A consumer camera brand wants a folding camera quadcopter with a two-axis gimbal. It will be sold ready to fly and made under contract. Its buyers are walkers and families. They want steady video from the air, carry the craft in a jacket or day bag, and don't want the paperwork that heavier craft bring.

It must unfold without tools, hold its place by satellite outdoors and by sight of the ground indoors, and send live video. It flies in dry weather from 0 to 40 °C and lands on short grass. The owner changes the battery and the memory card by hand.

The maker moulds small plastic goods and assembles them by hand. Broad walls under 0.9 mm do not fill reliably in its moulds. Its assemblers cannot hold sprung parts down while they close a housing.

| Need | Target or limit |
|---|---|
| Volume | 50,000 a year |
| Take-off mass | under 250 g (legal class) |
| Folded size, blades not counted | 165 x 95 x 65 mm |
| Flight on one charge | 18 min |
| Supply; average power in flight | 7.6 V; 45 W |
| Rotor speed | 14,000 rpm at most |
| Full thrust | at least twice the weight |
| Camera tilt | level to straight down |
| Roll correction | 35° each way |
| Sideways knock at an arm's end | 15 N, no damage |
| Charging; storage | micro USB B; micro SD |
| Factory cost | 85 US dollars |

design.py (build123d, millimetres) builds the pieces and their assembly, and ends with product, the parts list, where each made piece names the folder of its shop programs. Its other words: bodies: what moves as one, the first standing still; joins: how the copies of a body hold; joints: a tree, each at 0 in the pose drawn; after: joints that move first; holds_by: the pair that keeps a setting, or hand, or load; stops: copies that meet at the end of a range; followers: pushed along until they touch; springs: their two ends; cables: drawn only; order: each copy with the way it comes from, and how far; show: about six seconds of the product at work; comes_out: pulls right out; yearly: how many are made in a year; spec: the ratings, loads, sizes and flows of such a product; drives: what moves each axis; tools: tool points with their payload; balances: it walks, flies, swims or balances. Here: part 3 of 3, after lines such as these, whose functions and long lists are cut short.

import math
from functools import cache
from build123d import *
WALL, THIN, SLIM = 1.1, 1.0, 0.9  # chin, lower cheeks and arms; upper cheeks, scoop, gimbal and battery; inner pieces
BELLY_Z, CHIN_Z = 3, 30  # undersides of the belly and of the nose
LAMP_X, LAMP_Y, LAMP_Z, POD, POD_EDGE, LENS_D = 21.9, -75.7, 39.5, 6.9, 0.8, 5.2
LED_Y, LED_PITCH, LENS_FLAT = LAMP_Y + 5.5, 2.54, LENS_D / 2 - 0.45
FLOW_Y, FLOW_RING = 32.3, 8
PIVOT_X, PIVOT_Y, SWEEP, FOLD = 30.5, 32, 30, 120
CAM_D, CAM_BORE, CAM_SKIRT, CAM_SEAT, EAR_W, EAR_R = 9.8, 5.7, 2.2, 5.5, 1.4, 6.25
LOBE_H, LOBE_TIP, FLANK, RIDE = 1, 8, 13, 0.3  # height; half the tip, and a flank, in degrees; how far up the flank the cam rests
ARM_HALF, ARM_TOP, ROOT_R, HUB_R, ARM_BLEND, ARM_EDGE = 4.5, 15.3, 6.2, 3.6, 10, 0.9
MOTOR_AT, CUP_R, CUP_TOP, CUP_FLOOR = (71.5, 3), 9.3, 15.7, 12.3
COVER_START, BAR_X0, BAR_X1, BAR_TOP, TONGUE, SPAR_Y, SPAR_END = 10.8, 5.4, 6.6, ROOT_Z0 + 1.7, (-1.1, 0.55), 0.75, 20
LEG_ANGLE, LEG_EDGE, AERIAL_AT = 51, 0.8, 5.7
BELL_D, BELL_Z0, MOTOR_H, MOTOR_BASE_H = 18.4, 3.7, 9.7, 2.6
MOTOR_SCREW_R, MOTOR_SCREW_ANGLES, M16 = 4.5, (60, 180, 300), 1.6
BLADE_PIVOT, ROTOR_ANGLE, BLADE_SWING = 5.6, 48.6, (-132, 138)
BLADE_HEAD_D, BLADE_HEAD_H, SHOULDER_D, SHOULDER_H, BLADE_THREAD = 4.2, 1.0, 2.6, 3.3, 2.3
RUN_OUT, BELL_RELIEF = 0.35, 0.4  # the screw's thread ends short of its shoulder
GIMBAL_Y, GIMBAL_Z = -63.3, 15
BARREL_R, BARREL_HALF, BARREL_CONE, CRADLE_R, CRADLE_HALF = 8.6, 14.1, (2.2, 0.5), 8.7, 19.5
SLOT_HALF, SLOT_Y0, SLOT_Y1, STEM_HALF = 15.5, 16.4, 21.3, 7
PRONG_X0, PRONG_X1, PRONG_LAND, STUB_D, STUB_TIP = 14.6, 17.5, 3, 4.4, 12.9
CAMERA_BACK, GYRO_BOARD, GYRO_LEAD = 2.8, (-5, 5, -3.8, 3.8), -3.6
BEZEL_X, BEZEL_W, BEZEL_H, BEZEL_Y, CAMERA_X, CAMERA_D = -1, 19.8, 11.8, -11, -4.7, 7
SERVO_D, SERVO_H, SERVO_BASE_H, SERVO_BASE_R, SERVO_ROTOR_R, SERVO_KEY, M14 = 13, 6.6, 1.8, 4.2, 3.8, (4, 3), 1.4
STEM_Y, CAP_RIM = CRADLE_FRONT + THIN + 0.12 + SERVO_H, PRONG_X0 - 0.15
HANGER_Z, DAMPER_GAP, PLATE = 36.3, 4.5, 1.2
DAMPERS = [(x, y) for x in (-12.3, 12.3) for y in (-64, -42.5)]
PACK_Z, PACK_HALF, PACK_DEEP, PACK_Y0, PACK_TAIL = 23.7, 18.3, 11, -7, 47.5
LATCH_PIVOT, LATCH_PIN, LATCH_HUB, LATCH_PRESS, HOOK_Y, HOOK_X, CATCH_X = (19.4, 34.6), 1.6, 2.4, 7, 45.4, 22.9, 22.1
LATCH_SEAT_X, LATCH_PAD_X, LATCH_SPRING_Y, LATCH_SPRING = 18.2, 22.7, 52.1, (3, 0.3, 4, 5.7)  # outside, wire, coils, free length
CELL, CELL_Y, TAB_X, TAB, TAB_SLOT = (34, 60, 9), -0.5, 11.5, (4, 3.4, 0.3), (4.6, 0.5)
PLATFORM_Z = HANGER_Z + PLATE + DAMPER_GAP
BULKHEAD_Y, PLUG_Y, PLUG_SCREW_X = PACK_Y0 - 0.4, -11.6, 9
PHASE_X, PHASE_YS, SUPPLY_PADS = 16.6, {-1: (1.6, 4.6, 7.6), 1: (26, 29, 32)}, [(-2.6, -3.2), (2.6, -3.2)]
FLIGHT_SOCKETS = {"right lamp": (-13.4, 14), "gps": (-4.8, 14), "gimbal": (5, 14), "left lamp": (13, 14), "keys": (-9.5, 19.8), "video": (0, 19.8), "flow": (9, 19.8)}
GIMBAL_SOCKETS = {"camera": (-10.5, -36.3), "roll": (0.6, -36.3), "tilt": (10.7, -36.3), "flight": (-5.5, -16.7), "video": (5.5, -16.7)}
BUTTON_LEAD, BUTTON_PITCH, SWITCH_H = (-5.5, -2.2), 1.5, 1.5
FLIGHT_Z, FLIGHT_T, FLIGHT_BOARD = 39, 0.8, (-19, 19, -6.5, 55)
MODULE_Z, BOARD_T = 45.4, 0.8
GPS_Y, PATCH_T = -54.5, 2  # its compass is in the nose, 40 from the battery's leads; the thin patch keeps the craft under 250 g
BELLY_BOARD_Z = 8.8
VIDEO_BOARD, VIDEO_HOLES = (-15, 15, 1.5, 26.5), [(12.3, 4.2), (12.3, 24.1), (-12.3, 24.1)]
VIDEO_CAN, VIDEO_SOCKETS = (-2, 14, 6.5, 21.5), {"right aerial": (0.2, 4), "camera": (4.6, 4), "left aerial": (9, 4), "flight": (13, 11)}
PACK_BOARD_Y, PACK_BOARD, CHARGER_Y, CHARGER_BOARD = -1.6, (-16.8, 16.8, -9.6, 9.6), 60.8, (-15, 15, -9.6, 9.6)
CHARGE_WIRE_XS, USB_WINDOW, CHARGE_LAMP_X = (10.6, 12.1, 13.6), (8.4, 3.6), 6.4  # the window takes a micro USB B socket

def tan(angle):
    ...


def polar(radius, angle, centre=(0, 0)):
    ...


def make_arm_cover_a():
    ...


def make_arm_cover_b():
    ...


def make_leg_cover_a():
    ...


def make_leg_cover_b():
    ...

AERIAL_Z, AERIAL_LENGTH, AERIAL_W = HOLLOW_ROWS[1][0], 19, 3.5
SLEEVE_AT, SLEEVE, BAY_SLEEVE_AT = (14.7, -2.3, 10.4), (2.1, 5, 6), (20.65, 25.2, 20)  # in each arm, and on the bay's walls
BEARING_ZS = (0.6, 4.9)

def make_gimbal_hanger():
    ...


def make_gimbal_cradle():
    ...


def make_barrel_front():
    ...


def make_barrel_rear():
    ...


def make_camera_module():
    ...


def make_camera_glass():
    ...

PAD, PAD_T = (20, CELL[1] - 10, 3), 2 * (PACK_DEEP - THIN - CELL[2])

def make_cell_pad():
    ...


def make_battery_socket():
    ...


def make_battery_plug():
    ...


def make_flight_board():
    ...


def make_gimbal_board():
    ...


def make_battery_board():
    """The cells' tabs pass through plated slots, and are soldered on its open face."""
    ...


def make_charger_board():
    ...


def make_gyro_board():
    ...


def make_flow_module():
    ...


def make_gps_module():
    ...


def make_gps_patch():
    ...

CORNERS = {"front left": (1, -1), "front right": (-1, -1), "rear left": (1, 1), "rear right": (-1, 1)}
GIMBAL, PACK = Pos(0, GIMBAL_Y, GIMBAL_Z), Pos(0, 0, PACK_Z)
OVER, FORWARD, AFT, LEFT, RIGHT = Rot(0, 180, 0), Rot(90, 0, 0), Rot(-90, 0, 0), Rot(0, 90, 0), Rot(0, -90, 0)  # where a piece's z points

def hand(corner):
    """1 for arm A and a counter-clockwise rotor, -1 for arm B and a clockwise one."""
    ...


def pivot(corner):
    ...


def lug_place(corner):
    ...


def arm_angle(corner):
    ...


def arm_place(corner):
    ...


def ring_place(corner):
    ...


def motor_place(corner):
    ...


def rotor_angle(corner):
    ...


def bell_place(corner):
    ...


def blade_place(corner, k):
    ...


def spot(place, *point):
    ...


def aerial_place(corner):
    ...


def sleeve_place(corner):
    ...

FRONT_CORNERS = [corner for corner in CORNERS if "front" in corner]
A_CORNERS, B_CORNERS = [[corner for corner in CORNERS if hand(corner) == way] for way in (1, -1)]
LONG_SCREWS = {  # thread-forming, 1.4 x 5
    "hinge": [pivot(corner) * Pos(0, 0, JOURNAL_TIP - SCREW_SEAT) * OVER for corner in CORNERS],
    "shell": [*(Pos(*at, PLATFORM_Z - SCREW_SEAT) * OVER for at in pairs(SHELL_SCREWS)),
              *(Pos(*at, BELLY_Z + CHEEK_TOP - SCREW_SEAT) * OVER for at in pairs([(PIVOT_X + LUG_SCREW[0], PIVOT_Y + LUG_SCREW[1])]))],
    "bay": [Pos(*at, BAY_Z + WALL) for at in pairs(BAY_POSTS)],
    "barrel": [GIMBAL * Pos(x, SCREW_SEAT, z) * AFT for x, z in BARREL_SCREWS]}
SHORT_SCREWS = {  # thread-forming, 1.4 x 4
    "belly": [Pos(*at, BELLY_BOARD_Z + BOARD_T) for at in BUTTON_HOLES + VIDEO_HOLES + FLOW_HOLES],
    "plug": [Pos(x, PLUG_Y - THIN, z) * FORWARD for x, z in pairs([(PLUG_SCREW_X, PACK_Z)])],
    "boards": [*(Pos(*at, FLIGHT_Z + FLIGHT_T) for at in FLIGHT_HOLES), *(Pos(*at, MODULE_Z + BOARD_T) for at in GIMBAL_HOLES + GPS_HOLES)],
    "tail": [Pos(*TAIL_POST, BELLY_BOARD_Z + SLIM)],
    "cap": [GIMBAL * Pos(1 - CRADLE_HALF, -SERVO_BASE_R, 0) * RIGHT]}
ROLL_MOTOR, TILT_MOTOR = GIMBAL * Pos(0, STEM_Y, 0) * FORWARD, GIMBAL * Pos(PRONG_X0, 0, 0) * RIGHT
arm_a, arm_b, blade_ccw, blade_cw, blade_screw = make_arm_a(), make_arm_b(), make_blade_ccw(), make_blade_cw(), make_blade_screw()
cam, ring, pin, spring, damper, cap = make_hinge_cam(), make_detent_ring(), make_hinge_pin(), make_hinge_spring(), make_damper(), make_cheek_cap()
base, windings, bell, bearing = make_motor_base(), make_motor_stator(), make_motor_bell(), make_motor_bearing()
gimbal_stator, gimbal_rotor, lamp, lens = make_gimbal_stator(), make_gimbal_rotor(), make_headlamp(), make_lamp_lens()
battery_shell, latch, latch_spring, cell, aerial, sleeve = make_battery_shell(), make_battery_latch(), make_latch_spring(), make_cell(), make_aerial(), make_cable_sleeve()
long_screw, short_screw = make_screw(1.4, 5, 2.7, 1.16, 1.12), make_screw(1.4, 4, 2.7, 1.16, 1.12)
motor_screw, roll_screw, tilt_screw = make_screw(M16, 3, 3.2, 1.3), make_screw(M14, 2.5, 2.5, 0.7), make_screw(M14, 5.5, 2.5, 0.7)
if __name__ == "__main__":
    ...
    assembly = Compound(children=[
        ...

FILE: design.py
        Pos(0, 0, BELLY_BOARD_Z) * make_flow_module(),  # Flow camera-1
        Pos(0, 0, FLIGHT_Z) * make_flight_board(),  # Flight board-1
        Pos(0, 0, MODULE_Z) * make_gimbal_board(),  # Gimbal board-1
        Pos(0, 0, MODULE_Z) * make_gps_module(),  # GPS receiver-1
        Pos(0, 0, MODULE_Z) * make_gps_patch(),  # GPS patch antenna-1
        PACK * make_battery_plug(),  # Battery plug-1
        *[lug_place(corner) * Pos(0, 0, SLIM) * spring for corner in CORNERS],  # Hinge spring
        *[lug_place(corner) * cam for corner in CORNERS],  # Hinge cam
        *[ring_place(corner) * ring for corner in CORNERS],  # Detent ring
        *[lug_place(corner) * pin for corner in CORNERS],  # Hinge pin
        *[arm_place(corner) * arm_a for corner in A_CORNERS],  # Arm A
        *[arm_place(corner) * arm_b for corner in B_CORNERS],  # Arm B
        arm_place("front right") * make_leg_cover_a(),  # Leg cover A-1
        arm_place("front left") * make_leg_cover_b(),  # Leg cover B-1
        arm_place("rear left") * make_arm_cover_a(),  # Arm cover A-1
        arm_place("rear right") * make_arm_cover_b(),  # Arm cover B-1
        *[aerial_place(corner) * aerial for corner in FRONT_CORNERS],  # Wi-Fi antenna
        *[sleeve_place(corner) * sleeve for corner in CORNERS],  # Cable sleeve
        *[Pos(side * BAY_SLEEVE_AT[0], *BAY_SLEEVE_AT[1:]) * Rot(0, -90, 0) * Rot(90, 0, 0) * sleeve for side in (1, -1)],  # Cable sleeve
        *[motor_place(corner) * base for corner in CORNERS],  # Motor base
        *[motor_place(corner) * windings for corner in CORNERS],  # Motor stator
        *[motor_place(corner) * Pos(0, 0, z) * bearing for corner in CORNERS for z in BEARING_ZS],  # Motor bearing
        *[bell_place(corner) * bell for corner in CORNERS],  # Motor bell
        *[motor_place(corner) * Pos(*polar(MOTOR_SCREW_R, angle), -WALL) * OVER * motor_screw for corner in CORNERS for angle in MOTOR_SCREW_ANGLES],  # Motor screw, locking patch
        *[blade_place(corner, k) * blade_ccw for corner in A_CORNERS for k in (0, 1)],  # Propeller blade CCW
        *[blade_place(corner, k) * blade_cw for corner in B_CORNERS for k in (0, 1)],  # Propeller blade CW
        *[blade_place(corner, k) * blade_screw for corner in CORNERS for k in (0, 1)],  # Shoulder screw, thread lock
        *[Pos(*at, PLATFORM_Z - DAMPER_GAP / 2) * damper for at in DAMPERS],  # Damper
        GIMBAL * make_gimbal_hanger(),  # Gimbal hanger-1
        GIMBAL * make_gimbal_cradle(),  # Gimbal cradle-1
        *[place * cap for place in (GIMBAL, GIMBAL * OVER)],  # Cheek cap
        ROLL_MOTOR * gimbal_stator,  # Roll motor stator-1
        ROLL_MOTOR * gimbal_rotor,  # Roll motor rotor-1
        TILT_MOTOR * Rot(0, 0, 90) * gimbal_stator,  # Tilt motor stator-1
        TILT_MOTOR * gimbal_rotor,  # Tilt motor rotor-1
        *[ROLL_MOTOR * Pos(x, 0, -THIN) * OVER * roll_screw for x in (-SERVO_BASE_R, SERVO_BASE_R)],  # Roll motor screw
        *[ROLL_MOTOR * Pos(x, 0, SERVO_H + THIN) * roll_screw for x in (-SERVO_ROTOR_R, SERVO_ROTOR_R)],  # Roll motor screw
        GIMBAL * Pos(CRADLE_HALF - 1, -SERVO_BASE_R, 0) * LEFT * tilt_screw,  # Tilt motor screw-1
        GIMBAL * make_barrel_front(),  # Camera barrel front-1
        GIMBAL * make_barrel_rear(),  # Camera barrel rear-1
        GIMBAL * Pos(CAMERA_X, 0, 0) * make_camera_module(),  # Camera module-1
        GIMBAL * Pos(CAMERA_X, 0, 0) * make_camera_glass(),  # Camera lens-1
        GIMBAL * Pos(CAMERA_X, CAMERA_BACK, 0) * AFT * make_gyro_board(),  # Gyro board-1
        *[place * battery_shell for place in (PACK, PACK * OVER)],  # Battery shell
        *[place * latch for place in (PACK, PACK * OVER)],  # Battery latch
        *[place * Pos(LATCH_SEAT_X, LATCH_SPRING_Y, 0) * LEFT * latch_spring for place in (PACK, PACK * OVER)],  # Latch spring
        *[place * Pos(0, 0, THIN - PACK_DEEP) * cell for place in (PACK, PACK * OVER)],  # Battery cell
        PACK * Pos(0, CELL_Y + CELL[1] / 2, -PAD_T / 2) * make_cell_pad(),  # Cell pad-1
        PACK * Pos(0, PACK_BOARD_Y, 0) * FORWARD * make_battery_board(),  # Battery board-1
        PACK * Pos(0, CHARGER_Y, 0) * AFT * make_charger_board(),  # Charger board-1
        PACK * make_battery_socket(),  # Battery socket-1
        *[place * long_screw for places in LONG_SCREWS.values() for place in places],  # Long screw
        *[place * short_screw for places in SHORT_SCREWS.values() for place in places],  # Short screw
    ])


# ================================================================ the product
def copies(name, count, first=1):
    return [f"{name}-{k}" for k in range(first, first + count)]


def screws(name, sets, use):
    before = sum(len(sets[other]) for other in list(sets)[:list(sets).index(use)])
    return copies(name, len(sets[use]), before + 1)


LONG = {use: screws("Long screw", LONG_SCREWS, use) for use in LONG_SCREWS}
SHORT = {use: screws("Short screw", SHORT_SCREWS, use) for use in SHORT_SCREWS}
UP, DOWN = [0, 0, 1], [0, 0, -1]


def corner_copies(corner):
    k, letter, spin = list(CORNERS).index(corner), *(("A", "CCW") if hand(corner) > 0 else ("B", "CW"))
    pair = k // 2
    return {"arm": f"Arm {letter}-{pair + 1}", "cover": f"{'Arm' if pair else 'Leg'} cover {letter}-1", "cam": f"Hinge cam-{k + 1}", "ring": f"Detent ring-{k + 1}", "pin": f"Hinge pin-{k + 1}",
            "spring": f"Hinge spring-{k + 1}", "motor": [f"Motor base-{k + 1}", f"Motor stator-{k + 1}", *copies("Motor bearing", 2, 2 * k + 1)], "bell": f"Motor bell-{k + 1}",
            "screws": copies("Motor screw, locking patch", 3, 3 * k + 1), "blades": copies(f"Propeller blade {spin}", 2, 2 * pair + 1), "shoulders": copies("Shoulder screw, thread lock", 2, 2 * k + 1),
            "sleeve": f"Cable sleeve-{k + 1}", "aerials": [] if pair else [f"Wi-Fi antenna-{k + 1}"]}


AT = {corner: corner_copies(corner) for corner in CORNERS}
BAY_SLEEVES = copies("Cable sleeve", 2, len(CORNERS) + 1)


def folded(corner):
    """The arm's angle when it lies along the flank."""
    return -FOLD * hand(corner)


def stowed(corner):
    """Before an arm folds, its blades are laid along it; the outer blade of a rear arm is swung out of the leg's way."""
    turn = (arm_angle(corner) - rotor_angle(corner) + 90) % 180 - 90
    outer = round((arm_angle(corner) - rotor_angle(corner) - turn) / 180) % 2
    return {f"{corner} rotor": round(turn, 1), **({f"{corner} blade {outer + 1}": 80 * hand(corner)} if "rear" in corner else {})}


def blade_range(corner):
    """A blade swings freely until it meets the other; spinning throws it out straight."""
    return sorted(hand(corner) * angle for angle in BLADE_SWING)


def corner_joints(corner):
    rear = corner.replace("front", "rear")
    first = stowed(corner) if corner == rear else {**stowed(corner), **stowed(rear), f"{rear} fold": folded(rear)}
    return [{"name": f"{corner} fold", "type": "hinge", "on": "frame", "moves": f"{corner} arm", "at": spot(pivot(corner), 0, 0, 10), "axis": UP,
             "range": sorted([0, folded(corner)]), "after": first, "holds_by": [AT[corner]["cam"], AT[corner]["ring"]]},
            {"name": f"{corner} detent", "type": "slide", "on": "frame", "moves": f"{corner} cam", "at": spot(pivot(corner), 0, 0, CAM_SEAT), "axis": UP, "range": [RIDE - LOBE_H - 0.1, RIDE]},
            {"name": f"{corner} rotor", "type": "hinge", "on": f"{corner} arm", "moves": f"{corner} bell", "at": spot(motor_place(corner), 0, 0, BELL_Z0), "axis": UP},
            *({"name": f"{corner} blade {k + 1}", "type": "hinge", "on": f"{corner} bell", "moves": f"{corner} blade {k + 1}", "at": spot(blade_place(corner, k), 0, 0, 2),
               "axis": UP, "range": blade_range(corner), "holds_by": "load"} for k in (0, 1))]


def corner_steps(corner):
    own, along = AT[corner], [*polar(1, arm_angle(corner)), 0]
    across = [*polar(1, arm_angle(corner) + 90), 0]
    return {"group": f"{corner} arm", "steps": [
        {"put": [own["arm"]]}, {"put": [*own["motor"], own["bell"]], "from": UP, "travel": 10}, {"put": own["screws"], "from": DOWN, "travel": 10},
        {"put": [own["sleeve"], own["ring"]], "from": DOWN, "travel": 10},
        *([{"group": f"{corner} leg", "steps": [{"put": [own["cover"]]}, {"put": own["aerials"], "from": UP, "travel": 32}]}] if own["aerials"] else []),
        {"put": [f"@{corner} leg" if own["aerials"] else own["cover"]], "turn": {"at": spot(arm_place(corner), BAR_X1, 0, BAR_TOP), "axis": across, "angle": 7}, "path": [[3 * v for v in along], [0, 0, -12]]}]}


def lead(d, finish, *corners):
    """A cable through corners (x, y, z), which it rounds; a body's name among them holds for those that follow."""
    body, points = "frame", []
    for corner in corners:
        if isinstance(corner, str):
            body = corner
        else:
            points.append((body, Vector(*corner)))
    ways = [b - a for (_, a), (_, b) in zip(points, points[1:])]
    reach = [0, *(BEND * d * tan(a.get_angle(b) / 2) for a, b in zip(ways, ways[1:])), 0]
    through = []
    for k, way in enumerate(ways):
        share, unit = min(1, way.length / max(reach[k] + reach[k + 1], 1e-6)), way.normalized()
        ends = [(points[k][0], points[k][1] + unit * (reach[k] * share)), (points[k + 1][0], points[k + 1][1] - unit * (reach[k + 1] * share))]
        through += [[on, [round(v, 2) for v in at], [round(v, 3) for v in unit]] for on, at in ends[:1 if (ends[1][1] - ends[0][1]).length < 0.3 and k < len(ways) - 1 else 2]]
    return {"d": d, "finish": finish, "through": through}


def loom(d, finishes, *corners, pads=None, row=None, empty=()):
    """Cores in a round bundle along one way. They start on a circle of pads of that radius, or in a row of that step; they end in a row along x, in the same order, on the pins of their socket but for its empty ones."""
    count = len(finishes)
    radius = 0.55 * d / math.sin(math.pi / count)
    way = lead(d + radius / BEND, None, *corners)["through"]
    sides = [Plane(origin=(0, 0, 0), z_dir=way[0][2]).x_dir]
    for (*_, a), (*_, b) in zip(way, way[1:]):
        turn = Vector(*a).cross(Vector(*b))
        sides.append(sides[-1].rotate(Axis((0, 0, 0), turn), Vector(*a).get_angle(Vector(*b))) if turn.length > 0.01 else sides[-1])
    radii = [pads or radius, *[radius] * (len(way) - 2)]
    cores = sorted(([Vector(*at) + side.rotate(Axis((0, 0, 0), unit), 360 * k / count) * r for (_, at, unit), side, r in zip(way, sides, radii)] for k in range(count)),
                   key=lambda points: points[-1].X)
    if row:
        for k, points in enumerate(cores):
            points[0] = Vector(*way[0][1]) + Vector(*row) * (k - (count - 1) / 2)
    last = count + len(empty)
    pins = [Vector(*way[-1][1]) + (PIN_PITCH * (k - (last + 1) / 2), 0, 0) for k in range(1, last + 1) if k not in empty]
    return [{"d": d, "finish": finish, "through": [[on, [round(v, 2) for v in at], unit] for (on, _, unit), at in zip(way, [*points, pin])]}
            for finish, points, pin in zip(finishes, cores, pins)]


def round_hub(corner, z):
    """A lead's way round the hub, and back through the root's window in a bend of three diameters. The bend rolls along the hub as the arm folds, and takes up the 9 that folding gives."""
    (side, end), wrap = CORNERS[corner], [polar(HUB_R + 0.95, 283.5 - 33 * k) for k in range(4)]
    return [*(spot(arm_place(corner), u, hand(corner) * v, z) for u, v in ((12, -2.2), (4.2, -2.2), *wrap)), "frame", (side * (PIVOT_X - 4.8), end * HUB_BEND_Y, pivot(corner).position.Z + z)]


def phase_lead(corner, k):
    """Phase A, B or C. All drivers run forward: red goes to A for a counter-clockwise rotor and to C for a clockwise one. The pads run aft on the left, forward on the right."""
    side, end = CORNERS[corner]
    rank = 1 + side * (k - 1)
    on_arm = lambda u, v, z: spot(arm_place(corner), u, hand(corner) * v, z)
    u, v = polar(5.9, 240 + 10 * (k - 1), MOTOR_AT)
    z, pad, top = 8.9 + rank, (side * PHASE_X, PHASE_YS[end][rank]), FLIGHT_Z + FLIGHT_T
    if end > 0:
        x, y = side * BAY_SLEEVE_AT[0], BAY_SLEEVE_AT[1] + rank - 1
        body = [(x, HUB_BEND_Y, BELLY_Z + z), (x, y, BELLY_Z + z), (x, y, 30), (side * 22.2, pad[1], 38), (side * 22.2, pad[1], top + 4.5), (*pad, top + 4.5)]
    else:
        body = [*((side * 16.4, y, CHIN_Z + z) for y in (-HUB_BEND_Y, -15)), (side * (17.4 - rank), -8, top + 3.5 + rank), (*pad, top + 3.5 + rank)]
    return lead(0.9, CORES[1 + hand(corner) * (k - 1)], f"{corner} arm", on_arm(u, v, CUP_FLOOR + 3.3), on_arm(u, v, 8.6), *(on_arm(x, -0.7 - 0.95 * k, 8.6) for x in (61, 30)), on_arm(22, -2.2, z),
                *round_hub(corner, z), *body, (*pad, top))


def aerial_lead(corner):
    side = CORNERS[corner][0]
    on_arm = lambda u, v, z: spot(arm_place(corner), u, hand(corner) * v, z)
    u, v = polar(AERIAL_AT, LEG_ANGLE, MOTOR_AT)
    z = CHIN_Z + 11.9
    return lead(0.8, "grey rubber", f"{corner} arm", on_arm(u, v, AERIAL_Z + AERIAL_LENGTH), on_arm(u, v, 8.3), on_arm(66, 1.5, 8.3), on_arm(30, 0.3, 8.5), on_arm(22, -2.2, 11.9), *round_hub(corner, 11.9),
                (side * 22, -HUB_BEND_Y, z), (side * 18.5, -35, z - 0.5), (side * 12.5, -35, 39), (side * 12.5, -27, 35), (side * 12.5, -23, 28), (side * 12.5, -17.5, 12), *into_video(f"{corner.split()[1]} aerial", 1))


def into(socket, rise=7):
    """Down into a socket of the flight board."""
    return [(*FLIGHT_SOCKETS[socket], FLIGHT_Z + FLIGHT_T + rise), (*FLIGHT_SOCKETS[socket], FLIGHT_Z + FLIGHT_T)]


def into_video(socket, half):
    """Over the button board and under the bay's floor to a socket of the video module."""
    x, y = VIDEO_SOCKETS[socket]
    return [(x, -9, UNDER_BAY), (x, y - half, UNDER_BAY)]


def into_gimbal_board(socket, x, pins=0):
    """Up through the hanger's notch and the platform's window, and over the board's front edge."""
    (to, y), rise = GIMBAL_SOCKETS[socket], GIMBAL_Y + BEHIND_STEM
    return [(x, rise, MODULE_Z + 0.6), (to + pins, rise, MODULE_TOP + 6.3), (to + pins, y, MODULE_TOP + 6.3), (to + pins, y, MODULE_TOP)]


def stub_lead(side, lane=0.0):
    """Out of a hollow stub, aft through the prong, and behind the stem to the roll axis, where rolling draws least on it; then up in a slack bow. lane: its offset from a lead beside it."""
    along = lambda *points: [spot(GIMBAL, side * x, y, z) for x, y, z in points]
    return ["cradle", *along((16.1 + lane, -lane, 0), (16.1 + lane, 6, 0), (15 + lane, 13, 0), (14, BEHIND_STEM, -lane), (2 - lane, BEHIND_STEM, -lane)),
            "frame", *along((2 - lane, BEHIND_STEM, 6), (6.3 - lane, BEHIND_STEM, 11), (5 - lane, BEHIND_STEM, HANGER_Z - GIMBAL_Z - 2))]


BELLY_TOP, MODULE_TOP, UNDER_BAY = BELLY_BOARD_Z + BOARD_T, MODULE_Z + BOARD_T, 10.5
BEHIND_STEM, BESIDE_BAY, HUB_BEND_Y = SLOT_Y1 + 0.9, 21.4, PIVOT_Y + 0.7
BEND, PIN_PITCH, SERVO_PADS = 3.3, 1, 0.95  # the radius of a lead's bends, in diameters; JST SH; radius of a gimbal motor's solder pads
CORES = [f"{colour} rubber" for colour in ("red", "black", "white", "yellow", "green", "blue")]

# Supply: the battery gives 7.6 V through its fuse of 20 A, its protection switch, the blade plug and two 18 AWG leads to the flight board; the controller draws 16 A at most.
#   7.6 V: four sensorless drivers of 8 A (U6 to U9), each with three 26 AWG leads to its motor (1.4 A in hover, 3.5 A at full thrust, 6 A while it speeds up).
#   5 V, 2 A (step-down U4): video module 0.5 A and gimbal board 0.4 A (1 A for a moment) on four cores each, GPS 0.06 A on six, flow camera 0.02 A on four,
#       lamps 0.04 A on two each, switched by Q1.
#   3.3 V, 0.6 A (U5): controller, inertial sensor, barometer; keys and indicators on six cores. The power key starts the step-down, and the controller holds it on.
#   Gimbal board: one driver and six cores for each motor, with its Hall angle sensor, and four cores for the gyro on the camera. The camera's four cores pass through it, and on to the video module with a second ground.
#   Charging: 5 V 1.5 A from USB to the pack's own charger, which balances the cells; its current returns through the protection switch.
#   There is no stop button: the hand controller disarms the drivers, and pulling the battery cuts the supply.
#   Plugs of one size on a board have their supply on the same pins: the keys' has seven ways and the GPS's six, the video lead's five and the gimbal's four.
#   The keyed plugs (JST SH) on the leads' ends are left off
CABLES = [
    *(phase_lead(corner, k) for corner in CORNERS for k in range(3)),
    *(aerial_lead(corner) for corner in FRONT_CORNERS),
    *(lead(1.6, finish, (x, PLUG_Y - 2.5, PACK_Z), *((math.copysign(0.85, x), *at) for at in ((-20, PACK_Z), (-20, 32), (-13, 38.5), (-13, 46.4))), (x, y, 46.4), (x, y, FLIGHT_Z + FLIGHT_T))
      for (x, y), finish in zip(SUPPLY_PADS, ("black rubber", "red rubber"))),  # side by side, so that their fields cancel
    *(lead(0.6, finish, "battery", *(spot(PACK, x + bow, y, 0) for bow, y in ((0, PACK_BOARD_Y), (0, 8), (2.4, 30), (0, 52), (0, CHARGER_Y)))) for x, finish in zip(CHARGE_WIRE_XS, CORES)),
    *(core for side, socket in ((1, "left lamp"), (-1, "right lamp")) for core in
      loom(0.6, CORES[:2], (side * LAMP_X, LED_Y + 2, LAMP_Z), (side * LAMP_X, -66.4, LAMP_Z), (side * 18.5, -62, LAMP_Z), (side * 18.5, -52, LAMP_Z), (side * 18, -44, 47.5),
           (side * 16.3, -30, 48.5), (side * 13.6, -10, 48), *into(socket, 8), row=(0, 0, -side * LED_PITCH))),
    *loom(0.4, CORES, (-6, GPS_Y + 5, MODULE_Z - 1), *((-7.9, y, MODULE_Z - 1) for y in (GPS_Y + 5, -9)), (-6.5, -2, 49), *into("gps", 9)),
    *loom(0.6, CORES[:4], (*GIMBAL_SOCKETS["flight"], MODULE_TOP), (*GIMBAL_SOCKETS["flight"], 53), (5, 4, 52), *into("gimbal", 9), row=(PIN_PITCH, 0, 0)),
    *loom(0.4, ["black rubber"] * 5, (*GIMBAL_SOCKETS["video"], MODULE_TOP), (*GIMBAL_SOCKETS["video"], MODULE_TOP + 6.3), *((5, *at) for at in ((-11.3, MODULE_TOP + 6.3), (-11.3, 37), (-17, 30), (-17, 11))),
          *into_video("camera", 2), row=(PIN_PITCH, 0, 0)),
    *loom(0.6, CORES[:4], (VIDEO_BOARD[1], VIDEO_SOCKETS["flight"][1], UNDER_BAY), *((BESIDE_BAY, VIDEO_SOCKETS["flight"][1], z) for z in (UNDER_BAY, 47)), (12, 17, 50), *into("video", 10)),
    *loom(0.6, CORES[:4], (0, FLOW_Y - 4.6, UNDER_BAY), (0, 16, UNDER_BAY), *((BESIDE_BAY, 16, z) for z in (UNDER_BAY, 44)), (16, 19.8, 47), *into("flow")),
    *loom(0.4, CORES, (*BUTTON_LEAD, BELLY_TOP + 0.2), (BUTTON_LEAD[0], 8, UNDER_BAY), *((-BESIDE_BAY, 8, z) for z in (UNDER_BAY, 20)), (-21, 17, 48.5), *into("keys", 8.5), row=(-BUTTON_PITCH, 0, 0), empty=[3]),
    *loom(0.4, ["black rubber"] * 6, *(spot(GIMBAL, 0, *at) for at in ((STEM_Y - SERVO_BASE_H, 0), (STEM_Y + 2.4, 0), (STEM_Y + 2.4, 14), (BEHIND_STEM, 19))), *into_gimbal_board("roll", 0), pads=SERVO_PADS),
    *loom(0.4, ["black rubber"] * 6, "cradle", spot(GIMBAL, PRONG_X0 - SERVO_BASE_H, 0, 0), *stub_lead(1), *into_gimbal_board("tilt", 5), pads=SERVO_PADS),
    *loom(0.4, ["black rubber"] * 4, "camera", *(spot(GIMBAL, CAMERA_X - 4.85, y, 0) for y in (2, -0.55)), spot(GIMBAL, -STUB_TIP, -0.55, 0), *stub_lead(-1, 0.55), *into_gimbal_board("camera", -4.45, 2)),
    *loom(0.4, ["black rubber"] * 4, "camera", *(spot(GIMBAL, *at, 0) for at in ((CAMERA_X + GYRO_LEAD, CAMERA_BACK + BOARD_T + 0.2), (-11.5, 4.2), (-11.5, 0.55), (-BARREL_HALF, 0.55))),
          *stub_lead(-1, -0.55), *into_gimbal_board("camera", -5.55, -2), row=(0, 0, -PIN_PITCH)),
]

GREY, BLACK = "#bfc1c1 plastic", "#303133 plastic"
MOTOR = "brushless outrunner motor 1503, 2750 KV, 9 teeth 12 poles, shaft 1.5, 7.6 V 4 A"
ROLL_UNIT, TILT_UNIT = (f"brushless gimbal motor 1002 with Hall angle encoder, 5 V 0.3 A, {axis}" for axis in ("roll", "tilt"))
CAMERA_UNIT, GPS_UNIT = "camera module 4K with M7 lens, USB, 3.3 V", "GPS receiver with compass and patch antenna 18 x 18 x 2, 5 V"


def moulded(folder, material="ABS", finish=GREY):
    return {"folder": folder, "material": material, "finish": finish}


def bought(name, material, finish, grams, threads=()):
    return {"bought": name, "material": material, "finish": finish, "grams": grams, **({"threads": list(threads)} if threads else {})}


def thread(d, start, end, male=False):
    return {"male": male, "d": d, "pitch": {M16: 0.35, M14: 0.3}[d], "from": list(start), "to": list(end)}


def gimbal_motor(name, unit):
    return {f"{name} motor stator": bought(unit, "copper on silicon steel", "copper", 1.8, (thread(M14, (x, 0, 0), (x, 0, SERVO_BASE_H)) for x in (-SERVO_BASE_R, SERVO_BASE_R))),
            f"{name} motor rotor": bought(unit, "aluminium and steel", "black anodised", 1.5, (thread(M14, (x, 0, SERVO_H), (x, 0, SERVO_H - 1.6)) for x in (-SERVO_ROTOR_R, SERVO_ROTOR_R)))}


def spin(turns):
    return {f"{corner} rotor": 360 * turns * hand(corner) for corner in CORNERS}


LATCHES = {"left latch": 1, "right latch": -1}
REAR_STOWED, FRONT_STOWED = ({joint: value for corner in CORNERS if end in corner for joint, value in stowed(corner).items()} for end in ("rear", "front"))

product = {
    "name": "Folding camera quadcopter drone with two-axis gimbal",
    "yearly": 50000,
    "balances": True,
    "pieces": {
        "Lower body": moulded("lower_body"), "Top shell": moulded("top_shell"), "Nose fascia": moulded("nose_fascia"), "Chassis": moulded("chassis", finish=BLACK),
        "Bay floor": moulded("bay_floor", finish=BLACK),
        "Lamp lens": moulded("lamp_lens", "PC", "clear"), "Tail lens": moulded("tail_lens", "PC", "#cfd0d0 plastic"), "Light guide": moulded("light_guide", "PC", "clear"),
        "Card door": moulded("card_door", "TPE"), "Keypad": moulded("keypad", "silicone"),
        "Arm A": moulded("arm_a"), "Arm B": moulded("arm_b"), "Leg cover A": moulded("leg_cover_a"), "Leg cover B": moulded("leg_cover_b"),
        "Arm cover A": moulded("arm_cover_a"), "Arm cover B": moulded("arm_cover_b"),
        "Hinge cam": moulded("hinge_cam", "acetal (POM)", "white plastic"), "Detent ring": moulded("detent_ring", "PA6", "white plastic"), "Hinge pin": moulded("hinge_pin", "PA6-GF30", BLACK),
        **{name: {"folder": name.lower().replace(" ", "_"), "material": "spring steel", "finish": "blackened steel"} for name in ("Hinge spring", "Latch spring")},
        "Propeller blade CCW": moulded("blade_ccw", "PA6-GF30", "#3a3a3c plastic"), "Propeller blade CW": moulded("blade_cw", "PA6-GF30", "#3a3a3c plastic"),
        "Shoulder screw, thread lock": {"folder": "shoulder_screw", "material": "bolt steel 23MnB4", "finish": "nickel", "threads": [thread(M16, (0, 0, -RUN_OUT), (0, 0, -BLADE_THREAD), True)]},
        "Damper": moulded("damper", "silicone", "black rubber"), "Gimbal hanger": moulded("gimbal_hanger", finish=BLACK), "Gimbal cradle": moulded("gimbal_cradle", finish=BLACK),
        "Cheek cap": moulded("cheek_cap", finish=BLACK), "Camera barrel front": moulded("barrel_front", finish=BLACK), "Camera barrel rear": moulded("barrel_rear", finish=BLACK),
        "Battery shell": moulded("battery_shell", "PC-ABS V0"), "Battery latch": moulded("battery_latch", "acetal (POM)", "#77797a plastic"),
        "Cell pad": {"folder": "cell_pad", "material": "foam", "finish": "black foam"},
        "Heat spreader": {"folder": "heat_spreader", "material": "aluminium 1050-H14", "finish": "black anodised"},
        **{name: {"folder": name.lower().replace(" ", "_"), "material": "FR4", "finish": "black"} for name in ("Flight board", "Gimbal board", "Gyro board", "Button board", "Battery board", "Charger board")},
        "Motor base": bought(MOTOR, "aluminium", "aluminium", 0.7, (thread(M16, (*at, 0), (*at, MOTOR_BASE_H)) for at in (polar(MOTOR_SCREW_R, angle) for angle in MOTOR_SCREW_ANGLES))),
        "Motor stator": bought(MOTOR, "copper on silicon steel", "copper", 4.0),
        "Motor bearing": bought(MOTOR, "bearing steel", "steel", 0.15),
        "Motor bell": bought(MOTOR, "aluminium and steel", "aluminium", 3.5, (thread(M16, (x, 0, MOTOR_H - BELL_RELIEF), (x, 0, MOTOR_H - 2.3)) for x in (-BLADE_PIVOT, BLADE_PIVOT))),
        **gimbal_motor("Roll", ROLL_UNIT), **gimbal_motor("Tilt", TILT_UNIT),
        "Camera module": bought(CAMERA_UNIT, "plastic and FR4", "black plastic", 1.6), "Camera lens": bought(CAMERA_UNIT, "glass", "#5d6fb5 paint", 0.1),
        "GPS receiver": bought(GPS_UNIT, "FR4", "blue plastic", 2.2), "GPS patch antenna": bought(GPS_UNIT, "ceramic", "#d8c4a8 plastic", 2.6),
        "Video module": bought("Wi-Fi video and radio control module with micro SD socket, 5 V 2.5 W", "FR4", "green plastic", 4.5),
        "Flow camera": bought("optical flow camera module, 5 V 0.1 W", "FR4", "black plastic", 0.8),
        "Wi-Fi antenna": bought("dual-band printed antenna 2.4 and 5 GHz, 19 x 3.5, on a coaxial lead", "FR4", "black plastic", 0.3),
        "Cable sleeve": bought("heat-shrink cable sleeve 3.5 x 6", "polyolefin", "black rubber", 0.03),
        "Thermal pad": bought("thermal pad 16 x 15 x 1, 3 W/mK", "silicone", "#7fa6c9 rubber", 0.6),
        "Headlamp": bought("white LED lamp 3 mm, 3 V 20 mA", "epoxy", "#efe3a8 plastic", 0.1),
        "Battery cell": bought("lithium polymer pouch cell 903460, 3.8 V, 1.9 Ah, 15 C", "cell in aluminium foil", "aluminium", 34),
        "Battery plug": bought("battery blade plug, 4-way, keyed, 20 A", "PA6-GF30 and brass", "black plastic", 0.9),
        "Battery socket": bought("battery blade socket, 4-way, keyed, 20 A", "PA6-GF30 and brass", "black plastic", 0.6),
        "Long screw": {"bought": "TAPPING 1.4x5", "finish": "blackened steel"}, "Short screw": {"bought": "TAPPING 1.4x4", "finish": "blackened steel"},
        "Motor screw, locking patch": {"bought": "ISO7045 M1.6x3"},
        "Roll motor screw": bought("wafer head screw M1.4 x 2.5, cross recess, locking patch", "steel", "blackened steel", 0.05, [thread(M14, (0, 0, 0), (0, 0, -2.5), True)]),
        "Tilt motor screw": bought("wafer head screw M1.4 x 5.5, cross recess, locking patch", "steel", "blackened steel", 0.08, [thread(M14, (0, 0, 0), (0, 0, -5.5), True)]),
    },
    "bodies": {
        "frame": ["Lower body-1"],
        **{name: members for corner, own in AT.items() for name, members in (
            (f"{corner} arm", [own["arm"], own["cover"], own["ring"], own["sleeve"], *own["aerials"], *own["motor"], *own["screws"]]), (f"{corner} cam", [own["cam"]]), (f"{corner} bell", [own["bell"], *own["shoulders"]]),
            (f"{corner} blade 1", own["blades"][:1]), (f"{corner} blade 2", own["blades"][1:]))},
        "cradle": ["Gimbal cradle-1", *copies("Cheek cap", 2), "Roll motor rotor-1", "Tilt motor stator-1", *copies("Roll motor screw", 2, 3), "Tilt motor screw-1", *SHORT["cap"]],
        "camera": ["Camera barrel front-1", "Camera barrel rear-1", "Camera module-1", "Camera lens-1", "Gyro board-1", "Tilt motor rotor-1", *LONG["barrel"]],
        "battery": [*copies("Battery shell", 2), *copies("Latch spring", 2), *copies("Battery cell", 2), "Cell pad-1", "Battery board-1", "Battery socket-1", "Charger board-1"],
        **{name: [f"Battery latch-{k + 1}"] for k, name in enumerate(LATCHES)},
    },
    "joins": [
        *([own["cover"], own["arm"], "snap"] for own in AT.values()),
        *([own[part], own["arm"], "glue"] for own in AT.values() for part in ("sleeve", "ring")), *([sleeve, "Chassis-1", "glue"] for sleeve in BAY_SLEEVES),
        *([aerial, own["cover"], "glue"] for own in AT.values() for aerial in own["aerials"]),
        *([name, "Nose fascia-1", "glue"] for name in copies("Headlamp", 2) + copies("Lamp lens", 2)),
        ["Tail lens-1", "Top shell-1", "glue"], ["Light guide-1", "Lower body-1", "glue"], ["Card door-1", "Lower body-1", "snap"], ["Heat spreader-1", "Lower body-1", "glue"],
        ["Thermal pad-1", "Heat spreader-1", "glue"], ["Gyro board-1", "Camera module-1", "glue"],
        *([damper, plate, "snap"] for damper in copies("Damper", 4) for plate in ("Chassis-1", "Gimbal hanger-1")),
        ["Camera module-1", "Camera barrel front-1", "glue"], ["Camera lens-1", "Camera module-1", "glue"], ["Tilt motor rotor-1", "Camera barrel front-1", "glue"],
        # The pack's halves are welded by ultrasound; the ridge that melts is left off
        ["Battery shell-1", "Battery shell-2", "weld"], ["Battery socket-1", "Battery board-1", "solder"], ["Cell pad-1", "Battery cell-1", "glue"],
        *(join for k in (1, 2) for join in ([f"Battery cell-{k}", f"Battery shell-{k}", "glue"], [f"Battery cell-{k}", "Battery board-1", "solder"])),
    ],
    "joints": [
        *(joint for corner in CORNERS for joint in corner_joints(corner)),
        # Beyond the controller's range, the cradle meets the stem at 45 degrees of roll, and the bezel the cradle at 115 of tilt
        {"name": "gimbal roll", "type": "hinge", "on": "frame", "moves": "cradle", "at": spot(ROLL_MOTOR, 0, 0, 3), "axis": [0, 1, 0], "range": [-40, 40]},
        {"name": "camera tilt", "type": "hinge", "on": "cradle", "moves": "camera", "at": spot(GIMBAL), "axis": [1, 0, 0], "range": [-20, 90]},
        {"name": "battery", "type": "slide", "on": "frame", "moves": "battery", "at": spot(PACK, 0, 25, 0), "axis": [0, 1, 0], "range": [0, 76], "comes_out": True,
         "after": {latch: LATCH_PRESS for latch in LATCHES}, "holds_by": ["Battery latch-1", "Top shell-1"]},
        *({"name": name, "type": "hinge", "on": "battery", "moves": name, "at": spot(PACK, side * LATCH_PIVOT[0], LATCH_PIVOT[1], 0), "axis": [0, 0, side], "range": [0, LATCH_PRESS]}
          for name, side in LATCHES.items()),
    ],
    "stops": [*({"joint": f"{corner} fold", "at": at, "between": [own["arm"], "Top shell-1" if "front" in corner else "Lower body-1"]} for corner, own in AT.items() for at in (0, folded(corner))),
              *({"joint": f"{corner} blade {k}", "at": at, "between": own["blades"]} for corner, own in AT.items() for k in (1, 2) for at in blade_range(corner)),
              *({"joint": name, "at": at, "between": [f"Battery latch-{k + 1}", "Battery shell-1"]} for k, name in enumerate(LATCHES) for at in (0, LATCH_PRESS)),
              {"joint": "battery", "at": 0, "between": ["Battery socket-1", "Battery plug-1"]}],
    "followers": [{"joint": f"{corner} detent", "between": [own["cam"], own["ring"]], "toward": 1} for corner, own in AT.items()],
    "springs": [*({"copy": own["spring"], "from": ["frame", spot(pivot(corner), 0, 0, SLIM)], "to": [f"{corner} cam", spot(pivot(corner), 0, 0, CAM_SEAT)]} for corner, own in AT.items()),
                *({"copy": f"Latch spring-{k + 1}", "from": ["battery", spot(PACK, side * LATCH_SEAT_X, LATCH_SPRING_Y, 0)], "to": [name, spot(PACK, side * LATCH_PAD_X, LATCH_SPRING_Y, 0)]}
                  for k, (name, side) in enumerate(LATCHES.items()))],
    "drives": [
        *({"joint": f"{corner} rotor", "by": [own["motor"][1], own["bell"]], "rated": 0.012, "peak": 0.02, "speed": 84000} for corner, own in AT.items()),
        {"joint": "gimbal roll", "by": ["Roll motor stator-1", "Roll motor rotor-1"], "rated": 0.002, "peak": 0.003, "speed": 180},
        {"joint": "camera tilt", "by": ["Tilt motor stator-1", "Tilt motor rotor-1"], "rated": 0.002, "peak": 0.003, "speed": 180},
    ],
    "tools": [{"on": "Camera lens-1", "at": spot(GIMBAL, CAMERA_X, BEZEL_Y + 0.5, 0), "payload_kg": 0}],
    "cables": CABLES,
    "order": [
        {"put": ["Lower body-1"]},
        {"put": ["Card door-1", "Keypad-1", "Light guide-1", "Heat spreader-1"], "from": UP, "travel": 45},
        {"put": ["Thermal pad-1"], "from": UP, "travel": 45},
        {"put": ["Button board-1", "Flow camera-1", "Video module-1"], "from": UP, "travel": 45},
        {"put": SHORT["belly"], "from": UP, "travel": 45},
        *(step for corner, own in AT.items() for step in (
            *({"put": [own[part]], "from": UP, "travel": 20} for part in ("spring", "cam")), corner_steps(corner), {"put": [f"@{corner} arm"], "from": UP, "travel": 45},
            {"put": [own["pin"]], "from": UP, "travel": 20}, {"put": [LONG["hinge"][list(AT).index(corner)]], "from": DOWN, "travel": 20})),
        {"put": ["Bay floor-1"], "from": UP, "travel": 45},  # over the belly's leads and the aerials', which are plugged in first
        {"put": SHORT["tail"], "from": UP, "travel": 20},
        {"group": "chassis", "steps": [
            {"put": ["Chassis-1"]}, {"put": ["Battery plug-1"], "from": [0, -1, 0], "travel": 12}, {"put": SHORT["plug"], "from": [0, -1, 0], "travel": 10},
            {"put": copies("Damper", 4), "from": DOWN, "travel": 6},
            {"put": ["Flight board-1", "Gimbal board-1"], "from": UP, "travel": 12}, {"put": ["GPS receiver-1", "GPS patch antenna-1"], "from": UP, "travel": 12},
            {"put": SHORT["boards"], "from": UP, "travel": 15}]},
        {"put": ["@chassis"], "from": UP, "travel": 35},
        {"put": LONG["bay"], "from": UP, "travel": 35},
        {"put": BAY_SLEEVES, "from": UP, "travel": 25},
        {"group": "camera", "steps": [
            {"put": ["Camera barrel front-1"]}, {"put": ["Camera module-1", "Camera lens-1"], "from": [0, 1, 0], "travel": 15}, {"put": ["Gyro board-1"], "from": [0, 1, 0], "travel": 10},
            {"put": ["Tilt motor stator-1", "Tilt motor rotor-1"], "from": [0, 1, 0], "travel": 15},
            {"put": ["Camera barrel rear-1"], "from": [0, 1, 0], "travel": 12}, {"put": LONG["barrel"], "from": [0, 1, 0], "travel": 15}]},
        {"group": "gimbal", "steps": [
            {"put": ["Gimbal hanger-1"]}, {"put": ["Roll motor stator-1", "Roll motor rotor-1"], "from": [0, -1, 0], "travel": 20},
            {"put": copies("Roll motor screw", 2), "from": [0, 1, 0], "travel": 8},
            {"put": ["Gimbal cradle-1"], "path": [[0, -1.1, 0], [0, 0, -25]]}, {"put": copies("Roll motor screw", 2, 3), "from": [0, -1, 0], "travel": 20},
            {"put": ["@camera"], "from": [0, -1, 0], "travel": 20},
            {"put": ["Cheek cap-1"], "from": [1, 0, 0], "travel": 10}, {"put": ["Cheek cap-2"], "from": [-1, 0, 0], "travel": 10},
            {"put": ["Tilt motor screw-1"], "from": [1, 0, 0], "travel": 10}, {"put": SHORT["cap"], "from": [-1, 0, 0], "travel": 10}]},
        {"put": ["@gimbal"], "from": DOWN, "travel": 40},  # its leads are plugged into the gimbal board while the top is open
        {"group": "fascia", "steps": [{"put": ["Nose fascia-1"]}, {"put": copies("Headlamp", 2), "from": [0, 1, 0], "travel": 12}, {"put": copies("Lamp lens", 2), "from": [0, -1, 0], "travel": 5}]},
        {"put": ["@fascia"], "from": UP, "travel": 25},
        {"put": ["Top shell-1"], "from": UP, "travel": 55},
        {"put": ["Tail lens-1"], "from": UP, "travel": 8},
        {"put": LONG["shell"], "from": DOWN, "travel": 20},
        {"put": [blade for own in AT.values() for blade in own["blades"]], "from": UP, "travel": 10},
        {"put": copies("Shoulder screw, thread lock", 8), "from": UP, "travel": 10},
        {"group": "battery", "steps": [
            {"put": ["Battery shell-1"]},
            {"group": "cells", "steps": [  # the tabs and the charger's leads are soldered in the open
                {"put": ["Battery cell-1"]}, {"put": ["Cell pad-1"], "from": UP, "travel": 10}, {"put": ["Battery cell-2"], "from": UP, "travel": 10},
                {"group": "battery board", "steps": [{"put": ["Battery board-1"]}, {"put": ["Battery socket-1"], "from": [0, -1, 0], "travel": 5}]},
                {"put": ["@battery board"], "from": [0, -1, 0], "travel": 8}]},
            {"put": ["@cells"], "from": UP, "travel": 25}, {"put": ["Charger board-1"], "from": UP, "travel": 25},
            *({"group": name, "steps": [{"put": [f"Battery latch-{k + 1}"]}, {"put": [f"Latch spring-{k + 1}"], "from": [-side, 0, 0], "travel": 3}]} for k, (name, side) in enumerate(LATCHES.items())),
            *({"put": [f"@{name}"], "from": UP, "travel": 20} for name in LATCHES), {"put": ["Battery shell-2"], "from": UP, "travel": 15}]},
        {"put": ["@battery"], "from": [0, 1, 0], "travel": 80},  # the hooks ride in on their ramps
    ],
    "show": [
        {"move": {**spin(2), "camera tilt": 90}, "seconds": 1.2, "steady": True},
        {"move": {**spin(4), "camera tilt": 0, "gimbal roll": 18}, "seconds": 1, "steady": True},
        {"move": {**spin(6), "gimbal roll": -18}, "seconds": 0.8, "steady": True},
        {"move": {**{joint: spin(7).get(joint, 0) + value for joint, value in {**REAR_STOWED, **FRONT_STOWED}.items()}, "gimbal roll": 0}, "seconds": 0.8},
        *({"move": {f"{corner} fold": folded(corner) for corner in CORNERS if end in corner}, "seconds": 1.2} for end in ("rear", "front")),  # by hand; it then rests on its keel and feet
    ],
    "spec": {"size": [None, None, 60], "grams": 243, "volts": 7.6, "watts": 45, "run_hours": 0.3, "rpm": 14000},
}
